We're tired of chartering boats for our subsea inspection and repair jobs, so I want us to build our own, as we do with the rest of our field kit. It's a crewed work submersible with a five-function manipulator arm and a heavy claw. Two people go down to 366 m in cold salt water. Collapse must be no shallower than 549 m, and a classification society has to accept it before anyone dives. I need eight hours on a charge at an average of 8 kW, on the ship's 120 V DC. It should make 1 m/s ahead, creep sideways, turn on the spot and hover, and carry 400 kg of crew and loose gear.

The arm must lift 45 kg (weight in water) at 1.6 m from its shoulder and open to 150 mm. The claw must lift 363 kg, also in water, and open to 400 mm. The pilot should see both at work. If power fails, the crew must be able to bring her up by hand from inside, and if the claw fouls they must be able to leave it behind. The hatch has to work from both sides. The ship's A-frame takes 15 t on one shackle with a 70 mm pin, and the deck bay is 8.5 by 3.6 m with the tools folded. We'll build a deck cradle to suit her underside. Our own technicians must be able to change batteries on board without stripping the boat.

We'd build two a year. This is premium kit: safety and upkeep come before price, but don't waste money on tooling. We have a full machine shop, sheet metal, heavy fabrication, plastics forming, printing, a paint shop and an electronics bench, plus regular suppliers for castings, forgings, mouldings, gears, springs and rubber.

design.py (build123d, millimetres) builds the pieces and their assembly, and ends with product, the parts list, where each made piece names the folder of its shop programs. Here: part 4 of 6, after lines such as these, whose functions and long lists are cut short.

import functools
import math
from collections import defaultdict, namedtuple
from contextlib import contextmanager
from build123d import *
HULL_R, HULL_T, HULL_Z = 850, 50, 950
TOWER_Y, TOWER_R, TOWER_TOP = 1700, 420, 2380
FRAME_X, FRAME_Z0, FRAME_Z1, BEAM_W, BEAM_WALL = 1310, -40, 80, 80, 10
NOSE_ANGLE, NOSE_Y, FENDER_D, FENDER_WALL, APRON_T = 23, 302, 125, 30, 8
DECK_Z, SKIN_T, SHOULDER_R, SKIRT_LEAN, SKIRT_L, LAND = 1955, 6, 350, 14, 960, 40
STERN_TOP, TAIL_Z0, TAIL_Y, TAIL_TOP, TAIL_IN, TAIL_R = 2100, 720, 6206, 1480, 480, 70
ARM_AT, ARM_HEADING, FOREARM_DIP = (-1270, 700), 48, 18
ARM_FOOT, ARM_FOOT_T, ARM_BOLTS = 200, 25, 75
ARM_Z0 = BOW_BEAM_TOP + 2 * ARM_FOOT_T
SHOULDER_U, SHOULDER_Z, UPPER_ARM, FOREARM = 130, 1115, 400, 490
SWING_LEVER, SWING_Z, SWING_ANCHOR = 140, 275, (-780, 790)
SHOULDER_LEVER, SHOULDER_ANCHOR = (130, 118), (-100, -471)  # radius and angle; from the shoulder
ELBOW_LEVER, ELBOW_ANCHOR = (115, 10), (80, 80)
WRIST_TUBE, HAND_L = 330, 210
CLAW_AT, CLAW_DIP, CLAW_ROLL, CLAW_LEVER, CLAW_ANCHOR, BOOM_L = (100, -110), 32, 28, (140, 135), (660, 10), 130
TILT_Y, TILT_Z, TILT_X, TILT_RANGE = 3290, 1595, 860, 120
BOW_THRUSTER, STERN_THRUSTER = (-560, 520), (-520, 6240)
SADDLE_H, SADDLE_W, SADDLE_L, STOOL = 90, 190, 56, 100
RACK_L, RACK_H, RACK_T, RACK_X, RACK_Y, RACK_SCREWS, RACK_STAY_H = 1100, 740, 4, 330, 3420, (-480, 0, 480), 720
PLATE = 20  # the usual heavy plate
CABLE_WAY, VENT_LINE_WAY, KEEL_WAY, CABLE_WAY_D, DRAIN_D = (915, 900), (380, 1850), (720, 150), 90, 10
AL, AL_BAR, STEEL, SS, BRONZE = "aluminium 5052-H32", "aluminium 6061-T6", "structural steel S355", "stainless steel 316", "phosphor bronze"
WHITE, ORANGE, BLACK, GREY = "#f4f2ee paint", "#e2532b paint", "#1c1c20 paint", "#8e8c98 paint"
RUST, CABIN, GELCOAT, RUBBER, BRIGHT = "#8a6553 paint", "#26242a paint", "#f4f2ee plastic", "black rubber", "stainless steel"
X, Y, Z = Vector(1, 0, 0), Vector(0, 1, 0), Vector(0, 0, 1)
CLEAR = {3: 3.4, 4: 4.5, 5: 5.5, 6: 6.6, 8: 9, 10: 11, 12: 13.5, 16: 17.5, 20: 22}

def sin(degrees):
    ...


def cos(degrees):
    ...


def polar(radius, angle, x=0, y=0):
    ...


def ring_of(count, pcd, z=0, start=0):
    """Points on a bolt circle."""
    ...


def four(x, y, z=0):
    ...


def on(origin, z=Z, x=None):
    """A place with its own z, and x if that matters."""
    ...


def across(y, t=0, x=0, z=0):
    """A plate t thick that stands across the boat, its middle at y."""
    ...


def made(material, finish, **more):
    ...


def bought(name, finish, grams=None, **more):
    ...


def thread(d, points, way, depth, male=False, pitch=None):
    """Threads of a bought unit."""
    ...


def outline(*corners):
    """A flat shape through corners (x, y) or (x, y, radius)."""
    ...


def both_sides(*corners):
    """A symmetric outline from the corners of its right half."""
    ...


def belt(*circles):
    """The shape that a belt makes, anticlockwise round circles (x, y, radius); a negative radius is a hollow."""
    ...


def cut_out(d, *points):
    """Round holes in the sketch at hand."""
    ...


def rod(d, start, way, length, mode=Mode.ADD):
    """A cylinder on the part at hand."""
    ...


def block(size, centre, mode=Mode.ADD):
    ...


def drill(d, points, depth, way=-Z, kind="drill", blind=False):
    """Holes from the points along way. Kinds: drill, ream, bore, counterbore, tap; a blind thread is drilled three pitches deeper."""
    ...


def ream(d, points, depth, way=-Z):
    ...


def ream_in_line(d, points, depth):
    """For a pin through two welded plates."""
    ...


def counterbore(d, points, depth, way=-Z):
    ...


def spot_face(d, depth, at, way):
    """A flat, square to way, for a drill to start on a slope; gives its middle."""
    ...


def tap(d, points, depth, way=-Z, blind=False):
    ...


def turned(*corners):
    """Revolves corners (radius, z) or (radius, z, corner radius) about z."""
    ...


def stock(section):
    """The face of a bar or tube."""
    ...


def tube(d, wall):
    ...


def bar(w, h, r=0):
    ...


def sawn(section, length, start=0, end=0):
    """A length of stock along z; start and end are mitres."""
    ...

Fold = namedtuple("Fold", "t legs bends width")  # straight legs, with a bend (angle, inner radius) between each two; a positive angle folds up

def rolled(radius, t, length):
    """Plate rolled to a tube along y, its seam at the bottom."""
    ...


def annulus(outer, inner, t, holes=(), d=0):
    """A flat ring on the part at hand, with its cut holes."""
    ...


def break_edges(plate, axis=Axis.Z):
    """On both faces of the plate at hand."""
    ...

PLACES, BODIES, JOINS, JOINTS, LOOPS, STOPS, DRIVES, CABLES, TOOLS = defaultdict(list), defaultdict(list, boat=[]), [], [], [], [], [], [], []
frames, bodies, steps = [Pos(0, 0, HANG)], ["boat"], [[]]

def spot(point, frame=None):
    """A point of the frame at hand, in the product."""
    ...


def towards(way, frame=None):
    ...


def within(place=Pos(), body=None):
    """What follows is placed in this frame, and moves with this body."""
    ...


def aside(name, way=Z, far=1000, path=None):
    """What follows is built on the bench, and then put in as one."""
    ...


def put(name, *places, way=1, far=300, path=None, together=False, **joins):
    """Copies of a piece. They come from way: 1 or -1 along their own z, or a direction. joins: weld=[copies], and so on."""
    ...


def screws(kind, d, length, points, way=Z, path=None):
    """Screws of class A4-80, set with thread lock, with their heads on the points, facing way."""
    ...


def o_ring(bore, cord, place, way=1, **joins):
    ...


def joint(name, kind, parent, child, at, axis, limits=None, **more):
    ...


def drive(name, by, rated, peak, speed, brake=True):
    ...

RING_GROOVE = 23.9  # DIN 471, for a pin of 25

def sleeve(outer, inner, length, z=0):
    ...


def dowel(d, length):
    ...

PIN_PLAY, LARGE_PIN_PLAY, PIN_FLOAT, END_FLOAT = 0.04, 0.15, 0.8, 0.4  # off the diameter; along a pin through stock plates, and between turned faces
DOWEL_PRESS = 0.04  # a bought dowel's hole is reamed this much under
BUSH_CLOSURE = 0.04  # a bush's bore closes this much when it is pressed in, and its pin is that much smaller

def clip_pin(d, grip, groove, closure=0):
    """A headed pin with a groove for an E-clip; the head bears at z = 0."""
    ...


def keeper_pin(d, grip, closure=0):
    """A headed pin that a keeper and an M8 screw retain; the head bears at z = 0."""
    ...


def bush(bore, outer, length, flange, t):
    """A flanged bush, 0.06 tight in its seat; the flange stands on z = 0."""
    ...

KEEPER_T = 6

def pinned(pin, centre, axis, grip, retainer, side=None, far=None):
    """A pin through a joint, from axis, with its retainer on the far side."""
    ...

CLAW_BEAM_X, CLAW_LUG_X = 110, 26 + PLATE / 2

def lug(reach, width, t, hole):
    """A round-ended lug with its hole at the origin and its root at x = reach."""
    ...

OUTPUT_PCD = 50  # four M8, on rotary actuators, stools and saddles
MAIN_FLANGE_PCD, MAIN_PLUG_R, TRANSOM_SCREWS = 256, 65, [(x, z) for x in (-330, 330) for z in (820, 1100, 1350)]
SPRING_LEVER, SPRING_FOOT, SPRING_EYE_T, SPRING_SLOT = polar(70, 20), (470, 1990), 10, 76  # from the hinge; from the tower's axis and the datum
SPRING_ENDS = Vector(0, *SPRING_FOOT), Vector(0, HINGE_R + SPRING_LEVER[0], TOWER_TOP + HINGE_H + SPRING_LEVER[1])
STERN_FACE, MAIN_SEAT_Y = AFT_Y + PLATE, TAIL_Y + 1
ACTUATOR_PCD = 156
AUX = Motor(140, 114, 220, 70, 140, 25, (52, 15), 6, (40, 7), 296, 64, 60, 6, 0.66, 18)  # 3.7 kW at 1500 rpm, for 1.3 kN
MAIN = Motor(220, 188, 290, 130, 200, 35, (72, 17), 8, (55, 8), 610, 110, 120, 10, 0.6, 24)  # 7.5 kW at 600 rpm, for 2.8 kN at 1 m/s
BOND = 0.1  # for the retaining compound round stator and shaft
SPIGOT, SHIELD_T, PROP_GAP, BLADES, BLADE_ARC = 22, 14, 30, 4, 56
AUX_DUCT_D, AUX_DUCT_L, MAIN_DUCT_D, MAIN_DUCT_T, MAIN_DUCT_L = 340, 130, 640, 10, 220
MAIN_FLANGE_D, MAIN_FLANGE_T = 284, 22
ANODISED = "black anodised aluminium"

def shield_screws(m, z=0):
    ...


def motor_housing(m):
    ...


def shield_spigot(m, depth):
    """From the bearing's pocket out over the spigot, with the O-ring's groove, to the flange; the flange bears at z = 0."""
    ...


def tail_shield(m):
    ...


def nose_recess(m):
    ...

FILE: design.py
def motor_shaft(m):
    r, inner, end = m.shaft / 2, m.length / 2 - SPIGOT, m.length / 2 + SHIELD_T + PROP_GAP
    with BuildPart() as shaft:
        turned((0, -inner - m.bearing[1]), (r - 1, -inner - m.bearing[1]), (r, 1 - inner - m.bearing[1]), (r, -inner), (r + 2.5, -inner), (r + 2.5, inner), (r, inner), (r, end), (r - 2.53, end), (r - 2.53, end + m.hub_l - 1), (r - 3.5, end + m.hub_l), (0, end + m.hub_l))
        ream(m.pin - min(DOWEL_PRESS, 0.004 * m.pin), [(r - 2.5, 0, end + m.hub_l - 1.5 * m.pin - 2)], m.shaft - 5, -X)
    return shaft.part


def bearing_ring(m, seat, track):
    width, band = m.bearing[1], 2.05 if seat > track else 2
    with BuildPart() as ring:
        turned((seat / 2, 0), (track / 2, 0), (track / 2, width / 2 - band), (track / 2 + 1.5, width / 2 - band), (track / 2 + 1.5, width / 2 + band), (track / 2, width / 2 + band), (track / 2, width), (seat / 2, width))
    return ring.part


def blade_sections(m):
    """Across a blade, from its leading to its trailing edge: angle, height on the hub, thickness at root and tip."""
    rise = m.pitch * m.prop_d * BLADE_ARC / 360
    return [(BLADE_ARC * (f - 0.5), 0.42 * m.hub_l + rise * (f - 0.5), m.root * swell, m.root * swell / 3) for f, swell in ((0, 0.6), (0.25, 0.9), (0.5, 1), (0.75, 0.9), (1, 0.6))]


def propeller_blank(m):
    root, tip = m.hub_d / 2 - 4, m.prop_d / 2
    blade = Solid.make_loft([Rot(0, 0, a) * Wire.make_polygon([(root, 0, z - t0 / 2), (tip, 0, z - t1 / 2), (tip, 0, z + t1 / 2), (root, 0, z + t0 / 2)]) for a, z, t0, t1 in blade_sections(m)])
    with BuildPart() as prop:
        rod(m.hub_d, (0, 0, 0), Z, m.hub_l)
        with PolarLocations(0, BLADES, 45):
            add(blade)
        roots = [e for e in prop.edges() if all(abs(math.hypot(p.X, p.Y) - m.hub_d / 2) < 0.01 and 1 < p.Z < m.hub_l - 1 for p in (e @ 0, e @ 0.5, e @ 1))]
        fillet(roots, m.hub_l / 40)
    return prop.part


def propeller(m, play):
    blank = propeller_blank(m)
    with BuildPart() as prop:
        add(blank)
        ream(m.shaft - 5 + play, [(0, 0, m.hub_l)], m.hub_l)
        ream(m.pin + play + 0.05, [(m.hub_d / 2, 0, m.hub_l - 1.5 * m.pin - 2)], m.hub_d, -X)
    return prop.part


@made(AL_BAR, ANODISED)
def make_thruster_housing():
    return motor_housing(AUX)


@made(AL_BAR, ANODISED)
def make_thruster_tail_shield():
    return tail_shield(AUX)


THRUSTER_NOSE, PLUG_THREAD, DUCT_FOOT_T, DUCT_SLEEVE = 62, 20, 8, (9, 14, 1.5)  # the sleeve: its outside, its flange, and that one's thickness
WIRE_WAY_D, WIRE_WAY_R, WIRE_WAY_ANGLE, WIRE_WAY_L, WIRE_WAY_SPOT = 10, 46, 37, 68, (14, 6)  # leads and oil pass the bearing here; its spot face: across and deep


@made(AL_BAR, ANODISED)
def make_thruster_nose():
    with BuildPart() as shield:
        turned(*nose_recess(AUX), *shield_spigot(AUX, AUX.bearing[1] + 0.3), (AUX.od / 2, SHIELD_T - 1), (AUX.od / 2 - 1, SHIELD_T), (56, SHIELD_T), (56, THRUSTER_NOSE, 32), (0, THRUSTER_NOSE))
        drill(CLEAR[AUX.screw], shield_screws(AUX, SHIELD_T), SHIELD_T)
        way = Vector(-sin(WIRE_WAY_ANGLE), 0, cos(WIRE_WAY_ANGLE))
        floor = spot_face(*WIRE_WAY_SPOT, (WIRE_WAY_R, 0, -SPIGOT), way)
        drill(WIRE_WAY_D, [floor], WIRE_WAY_L, way, blind=True)
        tap(20, [(0, 0, THRUSTER_NOSE)], PLUG_THREAD + 4, blind=True)
    return shield.part


@made(SS, BRIGHT)
def make_thruster_shaft():
    return motor_shaft(AUX)


AUX_MOTOR, MAIN_MOTOR = "frameless DC motor 120 V 3.7 kW, 24 N m at 1500 rpm, with thermal protector", "frameless DC motor 120 V 7.5 kW, 120 N m at 600 rpm, with thermal protector"


@bought(AUX_MOTOR, "copper", 7200, material="electrical steel M400-50A")
def make_thruster_stator():
    return sleeve(AUX.bore - BOND, AUX.rotor + 1.6, AUX.stack + 20, -AUX.stack / 2 - 10)


@bought(AUX_MOTOR, "steel", 3400, material="electrical steel M400-50A")
def make_thruster_rotor():
    return sleeve(AUX.rotor, AUX.shaft + 5 + BOND, AUX.stack, -AUX.stack / 2)


@bought("BEARING 6205", "steel")
def make_thruster_bearing_outer():
    return bearing_ring(AUX, AUX.bearing[0], 33.7)


@bought("BEARING 6205", "steel")
def make_thruster_bearing_inner():
    return bearing_ring(AUX, AUX.shaft, 33.6)


@bought("rotary shaft seal 25x40x7 FKM", RUBBER, 8, material="rubber FKM")
def make_thruster_seal():
    return sleeve(AUX.seal[0], AUX.shaft, AUX.seal[1])


@made("PA12", "black plastic")
def make_thruster_propeller():
    return propeller(AUX, 0.3)


@bought("ISO2338 6x60", BRIGHT, material=SS)
def make_thruster_drive_pin():
    return dowel(AUX.pin, 60)


@made("PA12", "black plastic")
def make_thruster_duct():
    r, throat = AUX_DUCT_D / 2, AUX.prop_d / 2 + 3
    with BuildPart() as duct:
        turned((throat + 4, 0, 6), (r, 0, 6), (r - 8, AUX_DUCT_L, 3), (throat + 3, AUX_DUCT_L, 3), (throat, 85), (throat, 30))
        extrude(stock(tube(AUX.od + 10, 29)), DUCT_FOOT_T)
        with PolarLocations(0, 4):
            add(Solid.make_box(throat + 8 - 50, 12, 22, Plane((50, -6, 0))))
        drill(DUCT_SLEEVE[0] + 0.5, shield_screws(AUX, DUCT_FOOT_T), DUCT_FOOT_T)
    return duct.part


@bought("flanged compression limiter for M6, 9 x 8", BRIGHT, material=SS)
def make_duct_sleeve():
    outer, flange, t = DUCT_SLEEVE
    with BuildPart() as limiter:
        turned((3.2, 0), (outer / 2, 0), (outer / 2, DUCT_FOOT_T), (flange / 2, DUCT_FOOT_T), (flange / 2, DUCT_FOOT_T + t), (3.2, DUCT_FOOT_T + t))
    return limiter.part


@bought("subsea motor plug M20 with O-ring and oil port, 500 V 150 A", GELCOAT, 120, material="acetal (POM)", threads=thread(20, [(0, 0, 0)], -Z, PLUG_THREAD, True))
def make_motor_plug():
    with BuildPart() as plug:
        turned((0, -PLUG_THREAD), (10, -PLUG_THREAD), (10, 0), (22, 0), (22, 14, 4), (16, 14), (16, 30), (0, 30))
    return plug.part


@made(AL_BAR, ANODISED)
def make_main_housing():
    return motor_housing(MAIN)


@made(AL_BAR, ANODISED)
def make_main_tail_shield():
    return tail_shield(MAIN)


@made(AL_BAR, ANODISED)
def make_main_flange():
    r, t = MAIN_FLANGE_D / 2, MAIN_FLANGE_T
    with BuildPart() as shield:
        turned(*nose_recess(MAIN), *shield_spigot(MAIN, MAIN.bearing[1] + 0.3), (r - 1, 0), (r, 1), (r, t - 1), (r - 1, t), (0, t))
        drill(CLEAR[MAIN.screw], shield_screws(MAIN, t), t)
        counterbore(15, shield_screws(MAIN, t), 10)
        drill(CLEAR[10], ring_of(4, MAIN_FLANGE_PCD, t, 45), t)
        tap(20, [(0, -MAIN_PLUG_R, t)], PLUG_THREAD + 4, blind=True)
        drill(14, [(0, -MAIN_PLUG_R, t)], t + SPIGOT)
    return shield.part


@made(SS, BRIGHT)
def make_main_shaft():
    return motor_shaft(MAIN)


@bought(MAIN_MOTOR, "copper", 24000, material="electrical steel M400-50A")
def make_main_stator():
    return sleeve(MAIN.bore - BOND, MAIN.rotor + 2, MAIN.stack + 30, -MAIN.stack / 2 - 15)


@bought(MAIN_MOTOR, "steel", 18000, material="electrical steel M400-50A")
def make_main_rotor():
    return sleeve(MAIN.rotor, MAIN.shaft + 5 + BOND, MAIN.stack, -MAIN.stack / 2)


@bought("ball bearing 6207, 35x72x17", "steel", 200, material="bearing steel 100Cr6")
def make_main_bearing_outer():
    return bearing_ring(MAIN, MAIN.bearing[0], 47.1)


@bought("ball bearing 6207, 35x72x17", "steel", 90, material="bearing steel 100Cr6")
def make_main_bearing_inner():
    return bearing_ring(MAIN, MAIN.shaft, 47)


@bought("rotary shaft seal 35x55x8 FKM", RUBBER, 15, material="rubber FKM")
def make_main_seal():
    return sleeve(MAIN.seal[0], MAIN.shaft, MAIN.seal[1])


@made(BRONZE, "bronze")
def make_main_propeller():
    return propeller(MAIN, 0)


@bought("ISO2338 10x100", BRIGHT, material=SS)
def make_main_drive_pin():
    return dowel(MAIN.pin, 100)


@made(AL, ORANGE)
def make_main_duct():
    with BuildPart() as duct:
        rolled(MAIN_DUCT_D / 2, MAIN_DUCT_T, MAIN_DUCT_L)
        break_edges(duct, Axis.Y)
    return duct.part


@made(AL, ORANGE)
def make_main_duct_spider():
    inside = MAIN_DUCT_D / 2 - MAIN_DUCT_T
    with BuildPart() as spider:
        with BuildSketch():
            with PolarLocations(0, 2, 45, 180):
                Rectangle(2 * inside + 10, 36)
            Circle(inside, mode=Mode.INTERSECT)
            Circle(MAIN.od / 2 + 8)
            Circle(70, mode=Mode.SUBTRACT)
        extrude(amount=PLATE)
        break_edges(spider)
        drill(CLEAR[MAIN.screw], shield_screws(MAIN, PLATE), PLATE)
    return spider.part


def thruster(name, place, carrier, way=Z, far=400):
    """A thruster about its housing's middle, the propeller toward +z. It is full of oil from the compensator, so its seals see no depth."""
    m, kind = (MAIN, "Main") if name == "main" else (AUX, "Thruster")
    end, width, rotor = m.length / 2, m.bearing[1], name + " propeller"
    with aside(name + " thruster", way, far), within(place, carrier):
        housing = put(kind + " housing")
        stator = put(kind + " stator", glue=housing)
        with aside(name + " rotor", Z, 400):
            with within(body=rotor):
                shaft = put(kind + " shaft")
                magnets = put(kind + " rotor", way=-Z, glue=shaft)
            for side in (-1, 1):
                at = on((0, 0, side * (end - SPIGOT)), Z * side)
                with within(body=rotor):
                    put(kind + " bearing inner", at, press=shaft)
                put(kind + " bearing outer", at, together=True)
        for side, shield in ((-1, "Thruster nose" if m is AUX else "Main flange"), (1, kind + " tail shield")):
            with within(on((0, 0, side * end), Z * side)), aside(f"{name} shield {side + 2}", Z, 200):
                cover = put(shield)
                o_ring(m.bore - 5, 3, Pos(0, 0, -11), -1)
        put(kind + " seal", Pos(0, 0, end + SHIELD_T - m.seal[1]), far=200, press=cover)
        with within(on((0, 0, -end), -Z)):
            screws("Cap screw", m.screw, 25, shield_screws(m, SHIELD_T if m is AUX else 12))
            put("Motor plug", Pos(0, 0, THRUSTER_NOSE) if m is AUX else Pos(0, -MAIN_PLUG_R, MAIN_FLANGE_T), far=30)
        with within(Pos(0, 0, end + SHIELD_T)):
            if m is AUX:
                put("Thruster duct")
                put("Duct sleeve", *map(Pos, shield_screws(m)), far=20)
                screws("Cap screw", 6, 35, shield_screws(m, DUCT_FOOT_T + DUCT_SLEEVE[2]))
            else:
                with aside("main duct"):
                    spider = put("Main duct spider")
                    put("Main duct", on((0, 0, 0), -Y, X), way=Z, weld=spider)
                screws("Cap screw", 8, 50, shield_screws(m, PLATE))
            with within(Pos(0, 0, PROP_GAP), rotor):
                put(kind + " propeller", far=200)
                length = 60 if m is AUX else 100
                put(kind + " drive pin", on((-length / 2, 0, m.hub_l - 1.5 * m.pin - 2), X), path=[X * (length + 8), Z * 150], press=shaft)
        joint(rotor, "hinge", carrier, rotor, (0, 0, 0), Z)
        drive(rotor, stator + magnets, *((120, 240, 3600) if m is MAIN else (24, 48, 9000)), brake=False)
    return housing


SADDLE_EAR, SADDLE_FLOOR = SADDLE_W / 2 - 12, 10


@made(AL_BAR, ANODISED)
def make_thruster_saddle():
    with BuildPart() as saddle:
        with BuildSketch():
            add(both_sides((55, 0, 5), (SADDLE_W / 2, 45, 10), (SADDLE_W / 2, SADDLE_H - 1)))
            cut_out(AUX.od, (0, SADDLE_H))
        extrude(amount=SADDLE_L)
        holes = [(x, 0, SADDLE_L / 2 + z) for x, z, _ in ring_of(4, OUTPUT_PCD, 0, 45)]
        drill(CLEAR[8], holes, 30, Y)
        counterbore(14.5, [(x, 30, z) for x, _, z in holes], 30 - SADDLE_FLOOR, -Y)
        tap(10, [(x, SADDLE_H - 1, SADDLE_L / 2) for x in (-SADDLE_EAR, SADDLE_EAR)], 22, -Y, blind=True)
    return saddle.part


@made(AL_BAR, ANODISED)
def make_saddle_cap():
    with BuildPart() as cap:
        with BuildSketch():
            add(both_sides((SADDLE_W / 2, 1), (SADDLE_W / 2, 52, 3), (66, 52, 12), (42, 84, 50)))
            cut_out(AUX.od, (0, 0))
        extrude(amount=SADDLE_L)
        drill(CLEAR[10], [(x, 52, SADDLE_L / 2) for x in (-SADDLE_EAR, SADDLE_EAR)], 51, -Y)
    return cap.part


def saddled_thruster(name, place, carrier):
    """On a face with four M8 at z = 0, blowing along y."""
    with within(place, carrier):
        saddle = put("Thruster saddle", across(0, SADDLE_L), way=Z, far=100)
        screws("Cap screw", 8, 20, ring_of(4, OUTPUT_PCD, SADDLE_FLOOR, 45))
        housing = thruster(name, on((0, 25, SADDLE_H), Y, X), carrier, far=200)
        put("Saddle cap", across(0, SADDLE_L, z=SADDLE_H), way=Z, far=100, clamp=housing)
        JOINS.append([*saddle, *housing, "clamp"])
        screws("Cap screw", 10, 70, [(x, 0, SADDLE_H + 52) for x in (-SADDLE_EAR, SADDLE_EAR)])


# ---------------------------------------------------------------- rotary actuators
Rotary = namedtuple("Rotary", "d length flange pcd screw output output_pcd output_screw output_count")
SMALL_ROTARY = Rotary(130, 160, 180, ACTUATOR_PCD, 10, 100, OUTPUT_PCD, 8, 4)
LARGE_ROTARY = Rotary(170, 160, 224, 198, 12, 150, 110, 12, 8)
ROTARY_FOOT, OUTPUT_T = 15, 20
SMALL_ROTARY_NAME = "hydraulic rotary actuator 360 deg, 120 N m at 140 bar, with its own bearings"
TILT_ROTARY_NAME = f"hydraulic rotary actuator {TILT_RANGE} deg, 120 N m at 140 bar, with its own bearings"  # its stroke ends are the pod's stops
LARGE_ROTARY_NAME = "hydraulic rotary actuator 180 deg, 450 N m at 140 bar, with its own bearings for 6 kN m"


def rotary_body(a):
    shaft = 0.3 * a.d + 0.03
    with BuildPart() as body:
        turned((0, 0), (a.flange / 2, 0), (a.flange / 2, ROTARY_FOOT), (a.d / 2, ROTARY_FOOT), (a.d / 2, a.length, 10), (shaft, a.length), (shaft, a.length - 25), (shaft + 12, a.length - 25), (shaft + 12, 20), (0, 20))
        drill(CLEAR[a.screw], ring_of(4, a.pcd, ROTARY_FOOT, 45), ROTARY_FOOT)
    return body.part


def output_screws(a):
    return ring_of(a.output_count, a.output_pcd, a.length + OUTPUT_T, 45)


def rotary_output(a):
    shaft, top = 0.3 * a.d, a.length + OUTPUT_T
    with BuildPart() as output:
        turned((0, 20.1), (shaft + 12, 20.1), (shaft + 12, a.length - 25.1), (shaft, a.length - 25.1), (shaft, a.length + 1), (a.output / 2, a.length + 1), (a.output / 2, top), (0, top))
        drill(a.output_screw, output_screws(a), 18)
    return output.part


@bought(SMALL_ROTARY_NAME, "#6e5a48 paint", 5200, material=AL_BAR)
def make_rotary_actuator():
    return rotary_body(SMALL_ROTARY)


@bought(SMALL_ROTARY_NAME, BLACK, 2800, material=SS, threads=thread(8, output_screws(SMALL_ROTARY), -Z, 18))
def make_rotary_output():
    return rotary_output(SMALL_ROTARY)


@bought(TILT_ROTARY_NAME, "#6e5a48 paint", 5200, material=AL_BAR)
def make_tilt_actuator():
    return rotary_body(SMALL_ROTARY)


@bought(TILT_ROTARY_NAME, BLACK, 2800, material=SS, threads=thread(8, output_screws(SMALL_ROTARY), -Z, 18))
def make_tilt_output():
    return rotary_output(SMALL_ROTARY)


@bought(LARGE_ROTARY_NAME, BLACK, 15000, material=STEEL)
def make_claw_actuator():
    return rotary_body(LARGE_ROTARY)


@bought(LARGE_ROTARY_NAME, BLACK, 11000, material=SS, threads=thread(12, output_screws(LARGE_ROTARY), -Z, 18))
def make_claw_output():
    return rotary_output(LARGE_ROTARY)


def rotary(name, a, pieces, body, child, turn, limits, torque, speed):
    """A rotary actuator on the face z = 0; gives the place of its output face."""
    parts = put(pieces[0])
    with within(body=child):
        parts += put(pieces[1], Rot(0, 0, turn), together=True)
    screws("Cap screw", a.screw, 30, ring_of(4, a.pcd, ROTARY_FOOT, 45))
    joint(name, "hinge", body, child, (0, 0, a.length), Z, limits)
    drive(name, parts, *torque, speed)
    return Pos(0, 0, a.length + OUTPUT_T) * Rot(0, 0, turn)


TILTS = {"starboard": (-1, 5), "port": (1, 100)}  # side, and angle of the duct up from aft
TILT_FACES = {}


def fit_tilt_actuators():
    for name, (side, angle) in TILTS.items():
        with within(on((side * TILT_X, TILT_Y, TILT_Z), X * side, Z * -side)):
            limits = sorted((-side * angle, side * (TILT_RANGE - angle)))
            TILT_FACES[name] = frames[0].inverse() * frames[-1] * rotary(name + " tilt", SMALL_ROTARY, ("Tilt actuator", "Tilt output"), "boat", name + " pod", side * angle, limits, (100, 120), 30)


def fit_thrusters():
    for name, face in TILT_FACES.items():
        saddled_thruster(name, face, name + " pod")
    saddled_thruster("stern", on((*STERN_THRUSTER, FRAME_Z1 + STOOL), Z, Y), "boat")
    put("Flange sleeve", *(on((x, TAIL_Y - SKIN_T, HULL_Z + z), Y) for x, z, _ in ring_of(4, MAIN_FLANGE_PCD, 0, 45)), far=20)
    thruster("main", on((0, MAIN_SEAT_Y + MAIN_FLANGE_T + MAIN.length / 2, HULL_Z), Y, X), "boat", Y)
    for x, z, _ in ring_of(4, MAIN_FLANGE_PCD, 0, 45):
        screws("Bolt", 10, 45, [(x, MAIN_SEAT_Y + MAIN_FLANGE_T, HULL_Z + z)], Y, path=[Y * 50, Vector(x, 0, z) * 3])


def fit_bow_thruster():
    saddled_thruster("bow", on((*BOW_THRUSTER, FRAME_Z1 + APRON_T + STOOL), Z, Y), "boat")


# ================================================================ hydraulic cylinders
Ram = namedtuple("Ram", "bore rod od stroke closed pin eye_d base_w eye_w")
ARM_RAM, BOOM_RAM = Ram(50, 25, 62, 200, 390, 25, 48, 62, 24), Ram(80, 40, 95, 200, 460, 45, 80, 50, 50)
ARM_RAM_NAME, BOOM_RAM_NAME = (f"hydraulic cylinder, bore {r.bore} rod {r.rod} stroke {r.stroke}, 250 bar, with bushed eyes of {r.pin}" for r in (ARM_RAM, BOOM_RAM))
PISTON_L = 30


def ram_floor(r):
    return 0.8 * r.eye_d + 14


def ram_barrel(r):
    floor, end = ram_floor(r), r.closed - 1.4 * r.eye_d
    with BuildPart() as barrel:
        turned((0, floor - 12), (r.od / 2, floor - 12, 4), (r.od / 2, end, 4), (r.rod / 2 + 0.03, end), (r.rod / 2 + 0.03, floor + PISTON_L + r.stroke), (r.bore / 2, floor + PISTON_L + r.stroke), (r.bore / 2, floor), (0, floor))
        rod(r.eye_d, (-r.base_w / 2, 0, 0), X, r.base_w)
        block((min(r.base_w, 0.7 * r.od), 0.7 * r.eye_d, floor - 10), (0, 0, floor / 2 - 5))
        drill(r.pin, [(r.base_w / 2, 0, 0)], r.base_w, -X)
    return barrel.part


def ram_rod(r):
    foot, neck = ram_floor(r) - r.closed, min(r.rod, r.eye_w) / 2 - 0.5
    with BuildPart() as piston:
        turned((0, foot), (r.bore / 2 - 0.03, foot), (r.bore / 2 - 0.03, foot + PISTON_L), (r.rod / 2, foot + PISTON_L), (r.rod / 2, -0.8 * r.eye_d), (neck, 3 - 0.8 * r.eye_d), (neck, -0.35 * r.eye_d), (0, -0.35 * r.eye_d))
        rod(r.eye_d, (-r.eye_w / 2, 0, 0), X, r.eye_w)
        drill(r.pin, [(r.eye_w / 2, 0, 0)], r.eye_w, -X)
    return piston.part


@bought(ARM_RAM_NAME, BRIGHT, 3400, material=SS)
def make_arm_cylinder():
    return ram_barrel(ARM_RAM)


@bought(ARM_RAM_NAME, "chrome", 1800, material=SS)
def make_arm_cylinder_rod():
    return ram_rod(ARM_RAM)


@bought(BOOM_RAM_NAME, BLACK, 8500, material=STEEL)
def make_boom_cylinder():
    return ram_barrel(BOOM_RAM)


@bought(BOOM_RAM_NAME, "chrome", 5200, material=SS)
def make_boom_cylinder_rod():
    return ram_rod(BOOM_RAM)


def cylinder(name, r, base, tip, axis, holder, worked, way, far=300):
    """A cylinder from a pin of one body to a pin of another."""
    base, tip, kind = Vector(base), Vector(tip), {ARM_RAM: "Arm cylinder", BOOM_RAM: "Boom cylinder", HATCH_STRUT: "Hatch strut"}[r]
    with within(body=name + " cylinder"):
        parts = put(kind, on(base, tip - base, axis), way=way, far=far)
    with within(body=name + " rod"):
        parts += put(kind + " rod", on(tip, tip - base, axis), way=way, far=far, together=True)
    joint(name + " cylinder", "hinge", holder, name + " cylinder", base, axis)
    joint(name + " rod", "slide", name + " cylinder", name + " rod", tip, tip - base)
    LOOPS.append({"between": [name + " rod", worked], "at": spot(tip), "axis": towards(axis)})
    return parts


# The strut pulls with 2500 N when the hatch is shut, which carries two thirds of it, and it holds the hatch open
HATCH_STRUT = Ram(62, 10, 70, 120, 345, 16, 34, SPRING_EYE_T, SPRING_EYE_T)
HATCH_STRUT_NAME, SPRING_GRIP = "tension spring strut, flooded, stroke 120, 400 to 2650 N, with eyes of 16", PLATE + SPRING_EYE_T + 0.5


@bought(HATCH_STRUT_NAME, BRIGHT, 2600, material=SS)
def make_hatch_strut():
    return ram_barrel(HATCH_STRUT)


@bought(HATCH_STRUT_NAME, BRIGHT, 700, material=SS)
def make_hatch_strut_rod():
    return ram_rod(HATCH_STRUT)


@made(SS, BRIGHT)
def make_strut_pin():
    return clip_pin(HATCH_STRUT.pin, SPRING_GRIP, 12)


def fit_hatch_strut():
    with within(Pos(0, TOWER_Y, 0)):
        cylinder("hatch strut", HATCH_STRUT, *SPRING_ENDS, X, "boat", "hatch", Y)
        for end, body in zip(SPRING_ENDS, ("boat", "hatch")):
            with within(body=body):
                pinned("Strut pin", end + X * (SPRING_EYE_T - SPRING_GRIP) / 2, X, SPRING_GRIP, "Pin clip", Y)


# ================================================================ jaws, for hand and claw
# The piston pulls two links straight back on the jaws' tails, so the grip hardly changes with the opening: at each tip, 1 kN in the hand and 2.7 kN in the claw.
# pivot: (x, z) from the palm's back; tail: inward of the pivot; spread: of the crosshead's pins; link: between its pins; gap: between a jaw's plates
Grip = namedtuple("Grip", "pivot tail spread link link_t gap jaw_t cheek_t palm_t pin axle boss opens drawn screws screw bore")
HAND = Grip((40, 96), 28, 13, 32, 10, 12, 8, 8, 10, 8, 12, 9.5, 38, 5, (29, 29), 6, 32)
CLAW = Grip((95, 196), 66, 30, 72, 40, 110, 20, 15, 20, 25, 30, 23, 36, 13, (58, 22), 12, 63)


def jaw_width(g):
    return g.gap + 2 * g.jaw_t


def grip_width(g):
    return jaw_width(g) + 1 + 2 * g.cheek_t


def tail_pin(g, opened):
    return polar(g.tail, 180 + g.opens / 2 - opened, *g.pivot)


def crosshead_z(g, opened):
    x, z = tail_pin(g, opened)
    return z - math.sqrt(g.link ** 2 - (x - g.spread) ** 2)


def crosshead_back(g):
    """From the crosshead's pins to its back."""
    return (32 if g is HAND else 80) - g.boss


def palm(g, d):
    with BuildPart() as plate:
        annulus(d, 0, g.palm_t) if g is HAND else extrude(stock(bar(d, grip_width(g) + 30, 20)), g.palm_t)
        drill(0.5 * g.bore + 2, [(0, 0, g.palm_t)], g.palm_t)
        drill(CLEAR[g.screw], four(*g.screws, g.palm_t), g.palm_t)
    return plate.part


def jaw_cheek(g, root):
    x, z = g.pivot
    with BuildPart() as cheek:
        with BuildSketch():
            add(belt((-root, g.palm_t, 0), (root, g.palm_t, 0), (x, z, 1.4 * g.boss), (0, z + 0.9 * x, -0.9 * x), (-x, z, 1.4 * g.boss)))
        extrude(amount=g.cheek_t)
        ream_in_line(g.axle, [(side * x, z, g.cheek_t) for side in (-1, 1)], g.cheek_t)
    return cheek.part


def crosshead_slot(g):
    """Width and depth of the slot for the links, and the diameter and corner radius of its cutter."""
    return g.link_t + 2, round(2.15 * g.boss), *((10, 1) if g is HAND else (20, 3))


def crosshead(g):
    width, back, half = jaw_width(g), crosshead_back(g), g.spread + g.boss
    slot, deep, _, corner = crosshead_slot(g)
    with BuildPart() as head:
        with BuildSketch():
            add(both_sides((width / 2, -back), (width / 2, g.boss), (slot / 2, g.boss), (slot / 2, g.boss - deep, corner)))
        extrude(amount=2 * half)
        ream(g.pin - DOWEL_PRESS, [(width / 2, 0, half + side * g.spread) for side in (-1, 1)], width, -X)
        tap(10 if g is HAND else 20, [(0, -back, half)], back + g.boss - deep, Y)
    return head.part


def jaw_link(g):
    with BuildPart() as link:
        with BuildSketch():
            add(belt((0, 0, 0.88 * g.boss), (g.link, 0, 0.88 * g.boss)))
        extrude(amount=g.link_t)
        ream(g.pin + (0.05 if g is HAND else 0.1), [(x, 0, g.link_t) for x in (0, g.link)], g.link_t)
    return link.part


def finger(g, *circles):
    """One plate of a jaw, shut, about its pivot; x is outward."""
    tail = polar(g.tail, 180 + g.opens / 2)
    with BuildPart() as plate:
        with BuildSketch():
            add(belt((*tail, g.boss), (0, 0, 1.4 * g.boss), *circles))
        extrude(amount=g.jaw_t)
        if g is CLAW:  # the hand's jaws are tumbled
            break_edges(plate)
        ream_in_line(g.axle + (0.05 if g is HAND else 0.1), [(0, 0, g.jaw_t)], g.jaw_t)
        ream_in_line(g.pin - DOWEL_PRESS, [(*tail, g.jaw_t)], g.jaw_t)
    return plate.part


def jaw_stroke(g):
    return crosshead_z(g, 0), crosshead_z(g, g.opens)


def jaw_range(g):
    """The piston's travel from where it is drawn, to shut and to open."""
    return [round(z - crosshead_z(g, g.drawn), 2) for z in jaw_stroke(g)]


JAW_RAM_FLANGE = 8


def jaw_ram(g, d, flange):
    """The short cylinder behind the palm; its flange bears at z = 0."""
    low, high = jaw_stroke(g)
    top = -JAW_RAM_FLANGE - 14
    floor = top - 18 - (high - low)
    with BuildPart() as barrel:
        turned((0, floor - 10), (d / 2, floor - 10), (d / 2, -JAW_RAM_FLANGE), (flange / 2, -JAW_RAM_FLANGE), (flange / 2, 0), (g.bore / 4 + 0.03, 0), (g.bore / 4 + 0.03, top), (g.bore / 2, top), (g.bore / 2, floor), (0, floor))
        drill(CLEAR[g.screw], four(*g.screws), JAW_RAM_FLANGE)
    return barrel.part


def jaw_rod_thread(g):
    return (10 if g is HAND else 20), crosshead_back(g) + g.boss - crosshead_slot(g)[1] - 1


def jaw_rod(g):
    """Its piston and rod, from the shoulder that the crosshead sits on."""
    top, (d, length) = -JAW_RAM_FLANGE - 14 - jaw_stroke(g)[1] + crosshead_back(g), jaw_rod_thread(g)
    with BuildPart() as piston:
        turned((0, top - 18), (g.bore / 2 - 0.03, top - 18), (g.bore / 2 - 0.03, top), (g.bore / 4, top), (g.bore / 4, 0), (d / 2, 0), (d / 2, length), (0, length))
    return piston.part


def fit_jaws(g, name, body, force, speed, tip, payload):
    """The jaws of the hand or the claw, from the back of the palm."""
    kind, height, width = name.capitalize(), crosshead_z(g, g.drawn), jaw_width(g)
    parts = put(kind + " cylinder")
    with within(body=name + " rod"):
        parts += put(kind + " cylinder rod", Pos(0, 0, height - crosshead_back(g)), together=True)
    with aside(name + " fork", Z, 200):
        plate = put(kind + " palm")
        cheeks = put(kind + " cheek", *(across(side * (grip_width(g) - g.cheek_t) / 2, g.cheek_t) for side in (-1, 1)), way=Z, weld=plate)
        if g is CLAW:
            put("Claw eye", on((7.5, grip_width(g) / 2, 80), -X, Z), way=Y, weld=cheeks[1:])
    screws("Cap screw", g.screw, 30 if g is HAND else 50, four(*g.screws, g.palm_t))
    joint(name, "slide", body, name + " rod", (0, 0, height), Z, jaw_range(g))
    drive(name, parts, *force, speed)
    with aside(name + " jaws", Z, 500):
        with within(body=name + " rod"):
            head = put(kind + " crosshead", on((-g.spread - g.boss, 0, height), X, Y))
        for side, label in ((1, "a"), (-1, "b")):
            link, jaw, (x, z) = f"{name} link {label}", f"{name} jaw {label}", tail_pin(g, g.drawn)
            with within(Rot(0, 0, 90 - 90 * side)):
                with within(body=link):
                    put(kind + " link", on((g.spread, g.link_t / 2, height), -Y, (x - g.spread, 0, z - height)), way=X)
                with within(body=name + " rod"):
                    put(kind + " link pin", on((g.spread, -width / 2, height), Y), press=head)
                with within(body=jaw):
                    with aside(jaw, X), within(Pos(g.pivot[0], 0, g.pivot[1]) * Rot(0, g.drawn, 0)):
                        pad = put(kind + " jaw pad", across(g.gap / 2, x=tip[0], z=tip[1]))
                        plates = [put(kind + " jaw", across(s * (g.gap + g.jaw_t) / 2, g.jaw_t), way=Y * s, weld=pad)[0] for s in (-1, 1)]
                    put(kind + " link pin", on((x, -width / 2, z), Y), press=plates)
                joint(link, "hinge", name + " rod", link, (g.spread, 0, height), Y)
                joint(jaw, "hinge", body, jaw, (g.pivot[0], 0, g.pivot[1]), Y)
                LOOPS.append({"between": [link, jaw], "at": spot((x, 0, z)), "axis": towards(Y)})
    for side in (1, -1):
        pinned(kind + " jaw pin", (side * g.pivot[0], 0, g.pivot[1]), Y, grip_width(g), "Small pin clip" if g is HAND else "Keeper", Z)
    TOOLS.append({"on": kind + " palm-1", "at": spot((0, 0, g.pivot[1] + 0.3 * tip[1])), "payload_kg": payload})


# ================================================================ arm
COLUMN_GAP, UPPER_GAP, FORE_GAP, COLUMN_T, ARM_T, FORE_T = 100, 64, 25, 20, 12, 15
BLOCK_L, BLOCK_H, SPINDLE_D, BLOCK_Z = 120, 320, 70, ARM_Z0 + 3
SWING_SEAT_D, SPIGOT_D, ARM_SEAT_D, EYE_BOSS_D, UPPER_WEB = SPINDLE_D + 10, 60, 38, 40, (40, 60, 240)  # the web: its depth, start and length
COLUMN_BOLTS = [(x, z) for x in (-47, 47) for z in (370, 500)]

SHOULDER_HUB, ELBOW_HUB, PIVOT_D, ARM_BUSH_T = (68, 96), (62, 60), 30, 1.8
SHOULDER_TIP = polar(*SHOULDER_LEVER)
ELBOW_TIP = polar(*ELBOW_LEVER)
ARM = Pos(*ARM_AT, 0) * Rot(0, 0, -ARM_HEADING)
HAND_TIP = (-HAND.pivot[0], 128)


@made(STEEL, WHITE)
def make_arm_foot():
    with BuildPart() as foot:
        with BuildSketch():
            RectangleRounded(ARM_FOOT, ARM_FOOT, 15)
        extrude(amount=ARM_FOOT_T)
        drill(CLEAR[16], four(ARM_BOLTS, ARM_BOLTS, ARM_FOOT_T), ARM_FOOT_T)
        ream(SPIGOT_D, [(0, 0, ARM_FOOT_T)], ARM_FOOT_T)
    return foot.part


@made(SS, BRIGHT)
def make_swing_spindle():
    r, spigot, top = (SPINDLE_D - BUSH_CLOSURE - 0.06) / 2, SPIGOT_D / 2 - 0.02, BLOCK_H + 6 + END_FLOAT
    with BuildPart() as spindle:
        turned((0, 6 - ARM_FOOT_T), (spigot - 1, 6 - ARM_FOOT_T), (spigot, 7 - ARM_FOOT_T), (spigot, 0), (r, 0), (r, top - 1), (r - 1, top), (0, top))
        tap(8, [(0, 0, top)], 18, blind=True)
    return spindle.part


@made(SS, BRIGHT)
def make_swing_keeper():
    with BuildPart() as keeper:
        annulus(86, CLEAR[8], KEEPER_T)
    return keeper.part


@made(AL_BAR, WHITE)
def make_swing_block():
    with BuildPart() as hub:
        sawn(bar(BLOCK_L, COLUMN_GAP, 1), BLOCK_H)
        break_edges(hub)
        drill(SWING_SEAT_D, [(0, 0, BLOCK_H)], BLOCK_H, kind="bore")
        chamfer(hub.edges().filter_by(lambda edge: edge.is_closed), 1)
        for side in (-1, 1):
            tap(10, [(x, side * COLUMN_GAP / 2, z - BLOCK_Z) for x, z in COLUMN_BOLTS], 22, Y * -side, blind=True)
    return hub.part


@made(BRONZE, "bronze")
def make_swing_bush():
    return bush(SPINDLE_D, SWING_SEAT_D, 45, 92, 3)


@made(AL_BAR, WHITE)
def make_swing_lever():
    return lug(SWING_LEVER - BLOCK_L / 2, 56, ARM_T, ARM_RAM.pin)


@made(AL_BAR, WHITE)
def make_arm_column():
    anchor = (SHOULDER_U + SHOULDER_ANCHOR[0], SHOULDER_Z + SHOULDER_ANCHOR[1])
    with BuildPart() as column:
        with BuildSketch():
            add(outline((-BLOCK_L / 2, 340, 10), (140, 340, 10), (70, 700, 200), (80, 960, 150), (SHOULDER_U + 48, SHOULDER_Z - 20, 48), (SHOULDER_U + 48, SHOULDER_Z + 48, 45), (10, SHOULDER_Z + 48, 45), (-20, 760, 300), (-BLOCK_L / 2, 560, 100)))
        extrude(amount=COLUMN_T)
        break_edges(column)
        drill(CLEAR[10], [(x, z, COLUMN_T) for x, z in COLUMN_BOLTS], COLUMN_T)
        ream(PIVOT_D, [(SHOULDER_U, SHOULDER_Z, COLUMN_T)], COLUMN_T)
        ream(EYE_BOSS_D, [(*anchor, COLUMN_T)], COLUMN_T)
    return column.part


@made(AL_BAR, WHITE)
def make_rod_eye_boss():  # pressed into the column, it carries the pin up to the eye
    bore, seat, top = ARM_RAM.pin / 2, (EYE_BOSS_D + 0.08) / 2, (COLUMN_GAP - ARM_RAM.eye_w - 1) / 2
    with BuildPart() as boss:
        turned((bore + 0.5, top), (20, top), (32, 6), (32, 0), (seat, 0), (seat, 1 - COLUMN_T), (seat - 0.5, -COLUMN_T), (bore + 0.5, -COLUMN_T), (bore, 0.5 - COLUMN_T), (bore, top - 0.5))
    return boss.part


@made(AL_BAR, WHITE)
def make_upper_arm_web():  # it takes the twist of the swing
    with BuildPart() as web:
        sawn(bar(UPPER_WEB[0], UPPER_GAP), UPPER_WEB[2])
    return web.part


@made(AL_BAR, WHITE)
def make_upper_arm_plate():
    with BuildPart() as plate:
        with BuildSketch():
            add(belt((0, -UPPER_ARM, 42), (296, -150, -260), (*ELBOW_ANCHOR, 28), (*SHOULDER_TIP, 28), (-306, -60, -260)))
        extrude(amount=ARM_T)
        break_edges(plate)
        ream(SHOULDER_HUB[0] - 8, [(0, 0, ARM_T)], ARM_T)
        ream_in_line(PIVOT_D, [(0, -UPPER_ARM, ARM_T)], ARM_T)
        ream_in_line(ARM_RAM.pin, [(*SHOULDER_TIP, ARM_T), (*ELBOW_ANCHOR, ARM_T)], ARM_T)
    return plate.part


def pivot_hub(size, gap, bore):
    """A hub with a spigot at each end for the plates that are welded on."""
    r, end = size[0] / 2, size[1] / 2
    side = [(bore / 2, end - 0.5), (bore / 2 + 0.5, end), (r - 5, end), (r - 4.05, end - 1), (r - 4.05, gap / 2), (r, gap / 2)]
    with BuildPart() as hub:
        turned(*((x, -z) for x, z in side), *reversed(side))
    return hub.part


@made(AL_BAR, WHITE)
def make_shoulder_hub():
    return pivot_hub(SHOULDER_HUB, UPPER_GAP, ARM_SEAT_D)


@made(AL_BAR, WHITE)
def make_elbow_hub():
    return pivot_hub(ELBOW_HUB, FORE_GAP, ARM_SEAT_D)


@made(BRONZE, "bronze")
def make_arm_bush():
    return bush(PIVOT_D, ARM_SEAT_D, 25, 50, ARM_BUSH_T)


FOREARM_END = FOREARM - FORE_T


@made(AL_BAR, WHITE)
def make_forearm_plate():
    with BuildPart() as plate:
        with BuildSketch():
            add(belt((0, 0, 40), (FOREARM_END, -55, 0), (FOREARM_END, 55, 0), (*ELBOW_TIP, 28)))
        extrude(amount=FORE_T)
        break_edges(plate)
        ream(ELBOW_HUB[0] - 8, [(0, 0, FORE_T)], FORE_T)
        ream_in_line(ARM_RAM.pin, [(*ELBOW_TIP, FORE_T)], FORE_T)
    return plate.part


@made(AL_BAR, WHITE)
def make_forearm_web():
    with BuildPart() as web:
        sawn(bar(70, FORE_GAP), FOREARM_END - 200)
    return web.part


@made(AL_BAR, WHITE)
def make_forearm_flange():
    with BuildPart() as flange:
        annulus(SMALL_ROTARY.flange, 0, FORE_T)
        tap(10, ring_of(4, ACTUATOR_PCD, FORE_T, 45), FORE_T)
    return flange.part


WRIST_D, WRIST_DISC_T, HAND_D, PALM_D = 85, 12, 160, 100


@made(AL_BAR, WHITE)
def make_wrist_disc():
    with BuildPart() as disc:
        annulus(SMALL_ROTARY.output, 0, WRIST_DISC_T)
        drill(CLEAR[8], ring_of(4, OUTPUT_PCD, WRIST_DISC_T, 45), WRIST_DISC_T)
    return disc.part


@made(AL_BAR, WHITE)
def make_wrist_tube():
    with BuildPart() as wrist:
        sawn(tube(WRIST_D, 6), WRIST_TUBE - WRIST_DISC_T - 50)
        drill(DRAIN_D, [(WRIST_D / 2, 0, 25)], WRIST_D, -X)
    return wrist.part


@made(AL_BAR, WHITE)
def make_hand_cone():
    with BuildPart() as cone:
        turned((33, 1), (34, 0), (52, 0), (HAND_D / 2, 28, 8), (HAND_D / 2, 70, 60), (PALM_D / 2, HAND_L - 8), (PALM_D / 2, HAND_L), (34, HAND_L), (33, HAND_L - 1))
        tap(6, four(*HAND.screws, HAND_L), 14, blind=True)
    return cone.part


HAND_RAM_NAME, CLAW_RAM_NAME = (f"short hydraulic cylinder with front flange, bore {g.bore}, 250 bar" for g in (HAND, CLAW))


@bought(HAND_RAM_NAME, "#3a4a78 paint", 900, material=AL_BAR)
def make_hand_cylinder():
    return jaw_ram(HAND, 60, PALM_D)


@bought(HAND_RAM_NAME, "chrome", 250, material=SS, threads=thread(10, [(0, 0, 0)], Z, jaw_rod_thread(HAND)[1], True))
def make_hand_cylinder_rod():
    return jaw_rod(HAND)


@made(SS, BRIGHT)
def make_hand_palm():
    return palm(HAND, PALM_D)


@made(SS, BRIGHT)
def make_hand_cheek():
    return jaw_cheek(HAND, 22)


@made(SS, BRIGHT)
def make_hand_crosshead():
    return crosshead(HAND)


@made(BRONZE, "bronze")
def make_hand_link():
    return jaw_link(HAND)


@bought("dowel pin 8x28, stainless 17-4PH", BRIGHT, 11, material=SS)
def make_hand_link_pin():
    return dowel(HAND.pin, jaw_width(HAND))


@made(SS, BRIGHT)
def make_hand_jaw():
    x, z = HAND_TIP
    return finger(HAND, (0, 20, 15), (x + 9, z - 5, 5), (x + 5, z - 40, 3), (-52, 36, -32), (-28, 11, -9))


def jaw_pad(g, *corners):
    with BuildPart() as pad:
        with BuildSketch():
            add(outline(*corners))
        extrude(amount=g.gap)
    return pad.part


@made(SS, BRIGHT)
def make_hand_jaw_pad():
    return jaw_pad(HAND, (0, -46), (22, -46, 2), (10, 2, 2), (0, 2))


@made(BRONZE, "bronze")
def make_hand_jaw_pin():
    return clip_pin(HAND.axle, grip_width(HAND), 9)


SWING_GRIP, UPPER_GRIP, COLUMN_GRIP, FORE_GRIP = FORE_GAP + 2 * ARM_T, UPPER_GAP + 2 * ARM_T, COLUMN_GAP + 2 * COLUMN_T, FORE_GAP + 2 * FORE_T


@made(SS, BRIGHT)
def make_rod_eye_pin():
    return clip_pin(ARM_RAM.pin, FORE_GRIP, RING_GROOVE)


@made(SS, BRIGHT)
def make_swing_lever_pin():
    return clip_pin(ARM_RAM.pin, SWING_GRIP, RING_GROOVE)


@made(SS, BRIGHT)
def make_cylinder_pin():
    return clip_pin(ARM_RAM.pin, UPPER_GRIP, RING_GROOVE)


@made(SS, BRIGHT)
def make_column_pin():
    return clip_pin(ARM_RAM.pin, COLUMN_GRIP, RING_GROOVE)


@made(SS, BRIGHT)
def make_shoulder_pin():
    return keeper_pin(PIVOT_D, COLUMN_GRIP, BUSH_CLOSURE)


@made(SS, BRIGHT)
def make_elbow_pin():
    return keeper_pin(PIVOT_D, UPPER_GRIP, BUSH_CLOSURE)


def fit_forearm():
    hub = put("Elbow hub", on((0, 0, 0), Y))
    plates = put("Forearm plate", across(-(FORE_GAP + FORE_T) / 2, FORE_T), way=-Y, weld=hub)
    web = put("Forearm web", on((200, 0, 0), X, Z), way=Y, weld=plates)
    plates += put("Forearm plate", across((FORE_GAP + FORE_T) / 2, FORE_T), way=Y, weld=hub + web)
    put("Forearm flange", on((FOREARM_END, 0, 0), X, Z), weld=plates)
    put("Arm bush", *(on((0, side * ELBOW_HUB[1] / 2, 0), Y * side) for side in (-1, 1)), press=hub)
    with within(on((FOREARM, 0, 0), X, Z)):
        face = rotary("wrist", SMALL_ROTARY, ("Rotary actuator", "Rotary output"), "forearm", "hand", 90, (-180, 180), (80, 120), 30)
        with within(face, "hand"):
            with aside("hand body"):
                disc = put("Wrist disc")
                wrist = put("Wrist tube", Pos(0, 0, WRIST_DISC_T), weld=disc)
                put("Hand cone", Pos(0, 0, WRIST_TUBE - 50), weld=wrist)
            screws("Cap screw", 8, 25, ring_of(4, OUTPUT_PCD, WRIST_DISC_T, 45), path=[Z * 800])
            with within(Pos(0, 0, WRIST_TUBE - 50 + HAND_L + JAW_RAM_FLANGE)):
                fit_jaws(HAND, "hand", "hand", (8400, 11000), 10, HAND_TIP, 45)


# Port reliefs hold shoulder and elbow to 20.5 kN each way, and the swing to 6.3 kN. Rated: at the shortest lever; peak: at the longest.
def fit_upper_arm(shoulder, elbow):
    lever, anchor, elbow_anchor = (shoulder + Vector(x, 0, z) for x, z in (SHOULDER_TIP, SHOULDER_ANCHOR, ELBOW_ANCHOR))
    forearm = Pos(elbow) * Rot(0, FOREARM_DIP, 0)
    elbow_tip = (forearm * Pos(ELBOW_TIP[0], 0, ELBOW_TIP[1])).position
    with within(body="upper arm"):
        with within(Pos(shoulder)):
            hub = put("Shoulder hub", on((0, 0, 0), Y))
            plate = put("Upper arm plate", across(-(UPPER_GAP + ARM_T) / 2, ARM_T), way=-Y, weld=hub)
            web = put("Upper arm web", on((0, 0, -UPPER_WEB[1]), -Z, X), way=Y, weld=plate)
            put("Upper arm plate", across((UPPER_GAP + ARM_T) / 2, ARM_T), way=Y, weld=hub + web)
            put("Arm bush", *(on((0, side * SHOULDER_HUB[1] / 2, 0), Y * side) for side in (-1, 1)), press=hub)
        drive("shoulder", cylinder("shoulder", ARM_RAM, lever, anchor, Y, "upper arm", "column", -X), 1300, 2600, 15)
        pinned("Cylinder pin", lever, Y, UPPER_GRIP, "Retaining ring")
        drive("elbow", cylinder("elbow", ARM_RAM, elbow_anchor, elbow_tip, Y, "upper arm", "forearm", X), 950, 2300, 20)
        pinned("Cylinder pin", elbow_anchor, Y, UPPER_GRIP, "Retaining ring")
        with aside("forearm", -Z, 150), within(forearm, "forearm"):
            fit_forearm()
        pinned("Elbow pin", elbow, Y, UPPER_GRIP, "Keeper")
    with within(forearm, "forearm"):
        pinned("Rod eye pin", (ELBOW_TIP[0], 0, ELBOW_TIP[1]), Y, FORE_GRIP, "Retaining ring")
    for side in (-1, 1):
        with aside(f"column side {side + 2}", Y * side, 100):
            plate = put("Arm column", across(side * (COLUMN_GAP + COLUMN_T) / 2, COLUMN_T))
            put("Rod eye boss", on(anchor + Y * (side * COLUMN_GAP / 2), -Y * side), far=40, press=plate)
    pinned("Shoulder pin", shoulder, Y, COLUMN_GRIP, "Keeper")
    pinned("Column pin", anchor, Y, COLUMN_GRIP, "Retaining ring")


def fit_arm():
    with aside("arm foot", Z, 400):
        foot = put("Arm foot", Pos(*ARM_AT, ARM_Z0 - ARM_FOOT_T))
        put("Swing spindle", Pos(*ARM_AT, ARM_Z0), weld=foot)
    screws("Bolt", 16, 45, [(ARM_AT[0] + x, ARM_AT[1] + y, ARM_Z0) for x, y, _ in four(ARM_BOLTS, ARM_BOLTS)])
    shoulder, top = Vector(SHOULDER_U, 0, SHOULDER_Z), BLOCK_Z + BLOCK_H
    elbow = shoulder - Z * UPPER_ARM
    with within(ARM):
        joint("swing", "hinge", "boat", "column", (0, 0, BLOCK_Z), Z, (ARM_HEADING - 135, ARM_HEADING - 45))
        with within(body="column"), aside("swing block", Z, 400):
            hub = put("Swing block", Pos(0, 0, BLOCK_Z))
            put("Swing lever", *(Pos(-SWING_LEVER, 0, SWING_Z + z) for z in (-SWING_GRIP / 2, FORE_GAP / 2)), way=-X, weld=hub)
            put("Swing bush", on((0, 0, top), Z), on((0, 0, BLOCK_Z), -Z), press=hub)
        put("Swing keeper", Pos(0, 0, top + 3 + END_FLOAT), far=20)
        screws("Cap screw", 8, 20, [(0, 0, top + 3 + END_FLOAT + KEEPER_T)])
    tip = (ARM * Pos(-SWING_LEVER, 0, SWING_Z)).position
    drive("swing", cylinder("swing", ARM_RAM, (*SWING_ANCHOR, SWING_Z), tip, Z, "boat", "column", Y, 100), 600, 870, 15)
    pinned("Cylinder pin", (*SWING_ANCHOR, SWING_Z), Z, UPPER_GRIP, "Retaining ring", Y)
    with within(ARM, "column"):
        pinned("Swing lever pin", (-SWING_LEVER, 0, SWING_Z), Z, SWING_GRIP, "Retaining ring")
        joint("shoulder", "hinge", "column", "upper arm", shoulder, -Y, (-2, 98))
        joint("elbow", "hinge", "upper arm", "forearm", elbow, -Y, (FOREARM_DIP - 80, FOREARM_DIP + 40))
        with aside("arm", path=[Z * 220, Vector(500, -500, 0)]):
            fit_upper_arm(shoulder, elbow)
        for side in (-1, 1):
            screws("Cap screw", 10, 35, [(x, side * COLUMN_GRIP / 2, z) for x, z in COLUMN_BOLTS], Y * side, path=[Y * (side * 45), -X * 600])


# ================================================================ heavy claw
BOOM_GAP, BOOM_HUB, BOOM_PIN_D = 52, (90, 2 * CLAW_BEAM_X - PLATE - 7), 50
BOOM_TIP = polar(CLAW_LEVER[0], CLAW_LEVER[1])
BOOM = on((0, *CLAW_AT), (0, -sin(CLAW_DIP), cos(CLAW_DIP)), (0, -cos(CLAW_DIP), -sin(CLAW_DIP)))
SOCKET_D, SOCKET_FLOOR, SOCKET_L, NECK_D, NECK_L, RELEASE_Z, RELEASE_D = 180, 29, 94, 150, 141, 64, 25
SOCKET_WEB, COUPLING_Z = 16, 105
SOCKET_SCREWS = ring_of(LARGE_ROTARY.output_count, LARGE_ROTARY.output_pcd, SOCKET_WEB, 45)
CLAW_TIP = (-CLAW.pivot[0], 380)
BOOM_GRIP, BOOM_EYE_GRIP = 2 * CLAW_BEAM_X + PLATE, BOOM_GAP + 2 * PLATE


@made(STEEL, BLACK)
def make_boom_hub():
    return pivot_hub(BOOM_HUB, BOOM_GAP, BOOM_PIN_D + 10)


@made(BRONZE, "bronze")
def make_boom_bush():
    return bush(BOOM_PIN_D, BOOM_PIN_D + 10, 45, 76, 3)


@made(STEEL, BLACK)
def make_boom_plate():
    with BuildPart() as plate:
        with BuildSketch():
            add(belt((0, 0, 64), (BOOM_L - PLATE, -85, 0), (BOOM_L - PLATE, 85, 0), (30, 150, -70), (*BOOM_TIP, 42)))
        extrude(amount=PLATE)
        ream(BOOM_HUB[0] - 8, [(0, 0, PLATE)], PLATE)
        ream_in_line(BOOM_RAM.pin, [(*BOOM_TIP, PLATE)], PLATE)
    return plate.part


@made(STEEL, BLACK)
def make_boom_flange():
    with BuildPart() as flange:
        annulus(LARGE_ROTARY.flange, 0, PLATE)
        tap(12, ring_of(4, LARGE_ROTARY.pcd, PLATE, 45), PLATE)
    return flange.part


@made(SS, BRIGHT)
def make_boom_pin():
    return keeper_pin(BOOM_PIN_D, BOOM_GRIP)


@made(SS, BRIGHT)
def make_boom_cylinder_pin():
    return keeper_pin(BOOM_RAM.pin, BOOM_EYE_GRIP)


@made(SS, BLACK)
def make_claw_socket():
    r, bore = SOCKET_D / 2, NECK_D / 2 + 0.1
    with BuildPart() as socket:
        turned((0, 0), (r - 6, 0), (r, 6), (r, SOCKET_L - 2), (r - 2, SOCKET_L), (bore + 2, SOCKET_L), (bore, SOCKET_L - 2), (bore, SOCKET_FLOOR), (66, SOCKET_FLOOR), (66, SOCKET_WEB), (0, SOCKET_WEB))
        drill(CLEAR[12], SOCKET_SCREWS, SOCKET_WEB)
        tap(36, [(r, 0, RELEASE_Z)], r - bore + 3, -X)
    return socket.part


@made(SS, BLACK)
def make_claw_neck():
    r = NECK_D / 2
    with BuildPart() as neck:
        turned((0, 0), (r - 3, 0), (r, 3), (r, NECK_L - 1), (r - 1, NECK_L), (46, NECK_L), (45, NECK_L - 1), (45, NECK_L - 90), (0, NECK_L - 90))
        drill(RELEASE_D + 0.5, [(r, 0, RELEASE_Z - SOCKET_FLOOR)], 34, -X, blind=True)
        tap(12, four(*CLAW.screws, NECK_L), 26, blind=True)
        tap(12, [(0, r, COUPLING_Z)], 18, -Y, blind=True)
    return neck.part


@bought("twin breakaway hose coupling, self-sealing, 250 bar, on an M12 stud", BRIGHT, 450, material=SS, threads=thread(12, [(0, 0, 0)], -Z, 15, True))
def make_claw_coupling():  # it traps the oil, so a head that is cast off stays shut
    with BuildPart() as coupling:
        turned((0, -15), (6, -15), (6, 0), (20, 0), (20, 34, 4), (0, 34))
    return coupling.part


@made(STEEL, "#9a7060 paint")
def make_claw_eye():  # for the ship's line
    with BuildPart() as eye:
        with BuildSketch():
            add(belt((-32, 0, 0), (32, 0, 0), (0, 26, 26)))
            cut_out(22, (0, 26))
        extrude(amount=15)
    return eye.part


RELEASE_NAME, RELEASE_STROKE, RELEASE_IN = "hydraulic release pin 25 mm, sprung shut, spring room open to the sea, worked by a hand pump", 32, 44


@bought(RELEASE_NAME, BRIGHT, 520, material=SS, threads=thread(36, [(0, 0, 0)], -Z, 12, True, 2))
def make_release_cylinder():
    r, end, cap = RELEASE_D / 2 + 0.03, 32 + RELEASE_STROKE, 72
    with BuildPart() as barrel:
        turned((r, -12), (18, -12), (18, 0), (22, 0), (22, cap, 4), (0, cap), (0, end), (10, end), (10, 32), (13, 32), (13, end), (17, end), (17, 20), (r, 20))
        drill(DRAIN_D, [(0, 0, cap)], cap - end)  # the sea presses on the piston, and so holds the pin in at any depth
    return barrel.part


@bought(RELEASE_NAME, "chrome", 330, material=SS)
def make_release_pin():
    r = RELEASE_D / 2
    with BuildPart() as pin:
        turned((0, -RELEASE_IN), (r - 2, -RELEASE_IN), (r, 2 - RELEASE_IN), (r, 20), (16.97, 20), (16.97, 32), (0, 32))
    return pin.part


@bought(CLAW_RAM_NAME, BLACK, 3400, material=STEEL)
def make_claw_cylinder():
    return jaw_ram(CLAW, 88, NECK_D)


@bought(CLAW_RAM_NAME, "chrome", 1400, material=SS, threads=thread(20, [(0, 0, 0)], Z, jaw_rod_thread(CLAW)[1], True))
def make_claw_cylinder_rod():
    return jaw_rod(CLAW)


CLAW_PAINT, JAW_PAINT = "#9a7060 paint", "#b8a8a4 paint"


@made(STEEL, CLAW_PAINT)
def make_claw_palm():
    return palm(CLAW, 210)


@made(STEEL, CLAW_PAINT)
def make_claw_cheek():
    return jaw_cheek(CLAW, 92)


@made(SS, BRIGHT)
def make_claw_crosshead():
    return crosshead(CLAW)


@made(BRONZE, "bronze")
def make_claw_link():
    return jaw_link(CLAW)


@bought("dowel pin 25x150, stainless 17-4PH", BRIGHT, 580, material=SS)
def make_claw_link_pin():
    return dowel(CLAW.pin, jaw_width(CLAW))


@made(STEEL, JAW_PAINT)
def make_claw_jaw():
    x, z = CLAW_TIP
    return finger(CLAW, (-70, 185, 175), (x + 20, z - 12, 14), (x + 14, z - 52, 10), (-85, 185, -115), (-62, 44, -30))


@made(STEEL, JAW_PAINT)
def make_claw_jaw_pad():
    return jaw_pad(CLAW, (0, -66), (60, -70, 8), (40, -10, 8), (0, 4))


@made(SS, BRIGHT)
def make_claw_jaw_pin():
    return keeper_pin(CLAW.axle, grip_width(CLAW))


def fit_claw():
    pivot, anchor = Vector(0, *CLAW_AT), Vector(0, *CLAW_ANCHOR)
    tip = (BOOM * Pos(BOOM_TIP[0], 0, BOOM_TIP[1])).position
    joint("boom", "hinge", "boat", "boom", pivot, -X, (CLAW_DIP - 90, CLAW_DIP))
    with aside("claw boom", -Z, 400):
        with within(BOOM, "boom"):
            hub = put("Boom hub", on((0, 0, 0), Y))
            plates = [put("Boom plate", across(side * (BOOM_GAP + PLATE) / 2, PLATE), way=Y * side, weld=hub)[0] for side in (-1, 1)]
            put("Boom flange", on((BOOM_L - PLATE, 0, 0), X, Z), weld=plates)
            put("Boom bush", *(on((0, side * BOOM_HUB[1] / 2, 0), Y * side) for side in (-1, 1)), press=hub)
        drive("boom", cylinder("boom", BOOM_RAM, anchor, tip, X, "boat", "boom", Y), 4900, 9800, 8)
        with within(body="boom"):
            pinned("Boom cylinder pin", tip, X, BOOM_EYE_GRIP, "Large keeper")
    pinned("Boom pin", pivot, X, BOOM_GRIP, "Large keeper")
    pinned("Boom cylinder pin", anchor, X, BOOM_EYE_GRIP, "Large keeper", far=200)
    with within(BOOM * on((BOOM_L, 0, 0), X, Y), "boom"):
        face = rotary("claw wrist", LARGE_ROTARY, ("Claw actuator", "Claw output"), "boom", "claw", CLAW_ROLL, (-90 - CLAW_ROLL, 90 - CLAW_ROLL), (300, 450), 10)
        with within(face, "claw"):
            put("Claw socket")
            screws("Cap screw", 12, 30, SOCKET_SCREWS)
            with aside("claw head", Z, 300), within(Pos(0, 0, SOCKET_FLOOR)):
                put("Claw neck")
                put("Claw coupling", on((0, NECK_D / 2, COUPLING_Z), Y), far=20)
                with within(Pos(0, 0, NECK_L + JAW_RAM_FLANGE)):
                    fit_jaws(CLAW, "claw", "claw", (32000, 43000), 8, CLAW_TIP, 363)
            with within(on((SOCKET_D / 2, 0, RELEASE_Z), X)):
                put("Release cylinder", far=60)
                put("Release pin", far=60, together=True)


# ================================================================ cabin, all of it
RACK = Fold(RACK_T, (76, RACK_H), ((90, 5),), RACK_L)
RACK_FOOT_X = RACK_X + 55
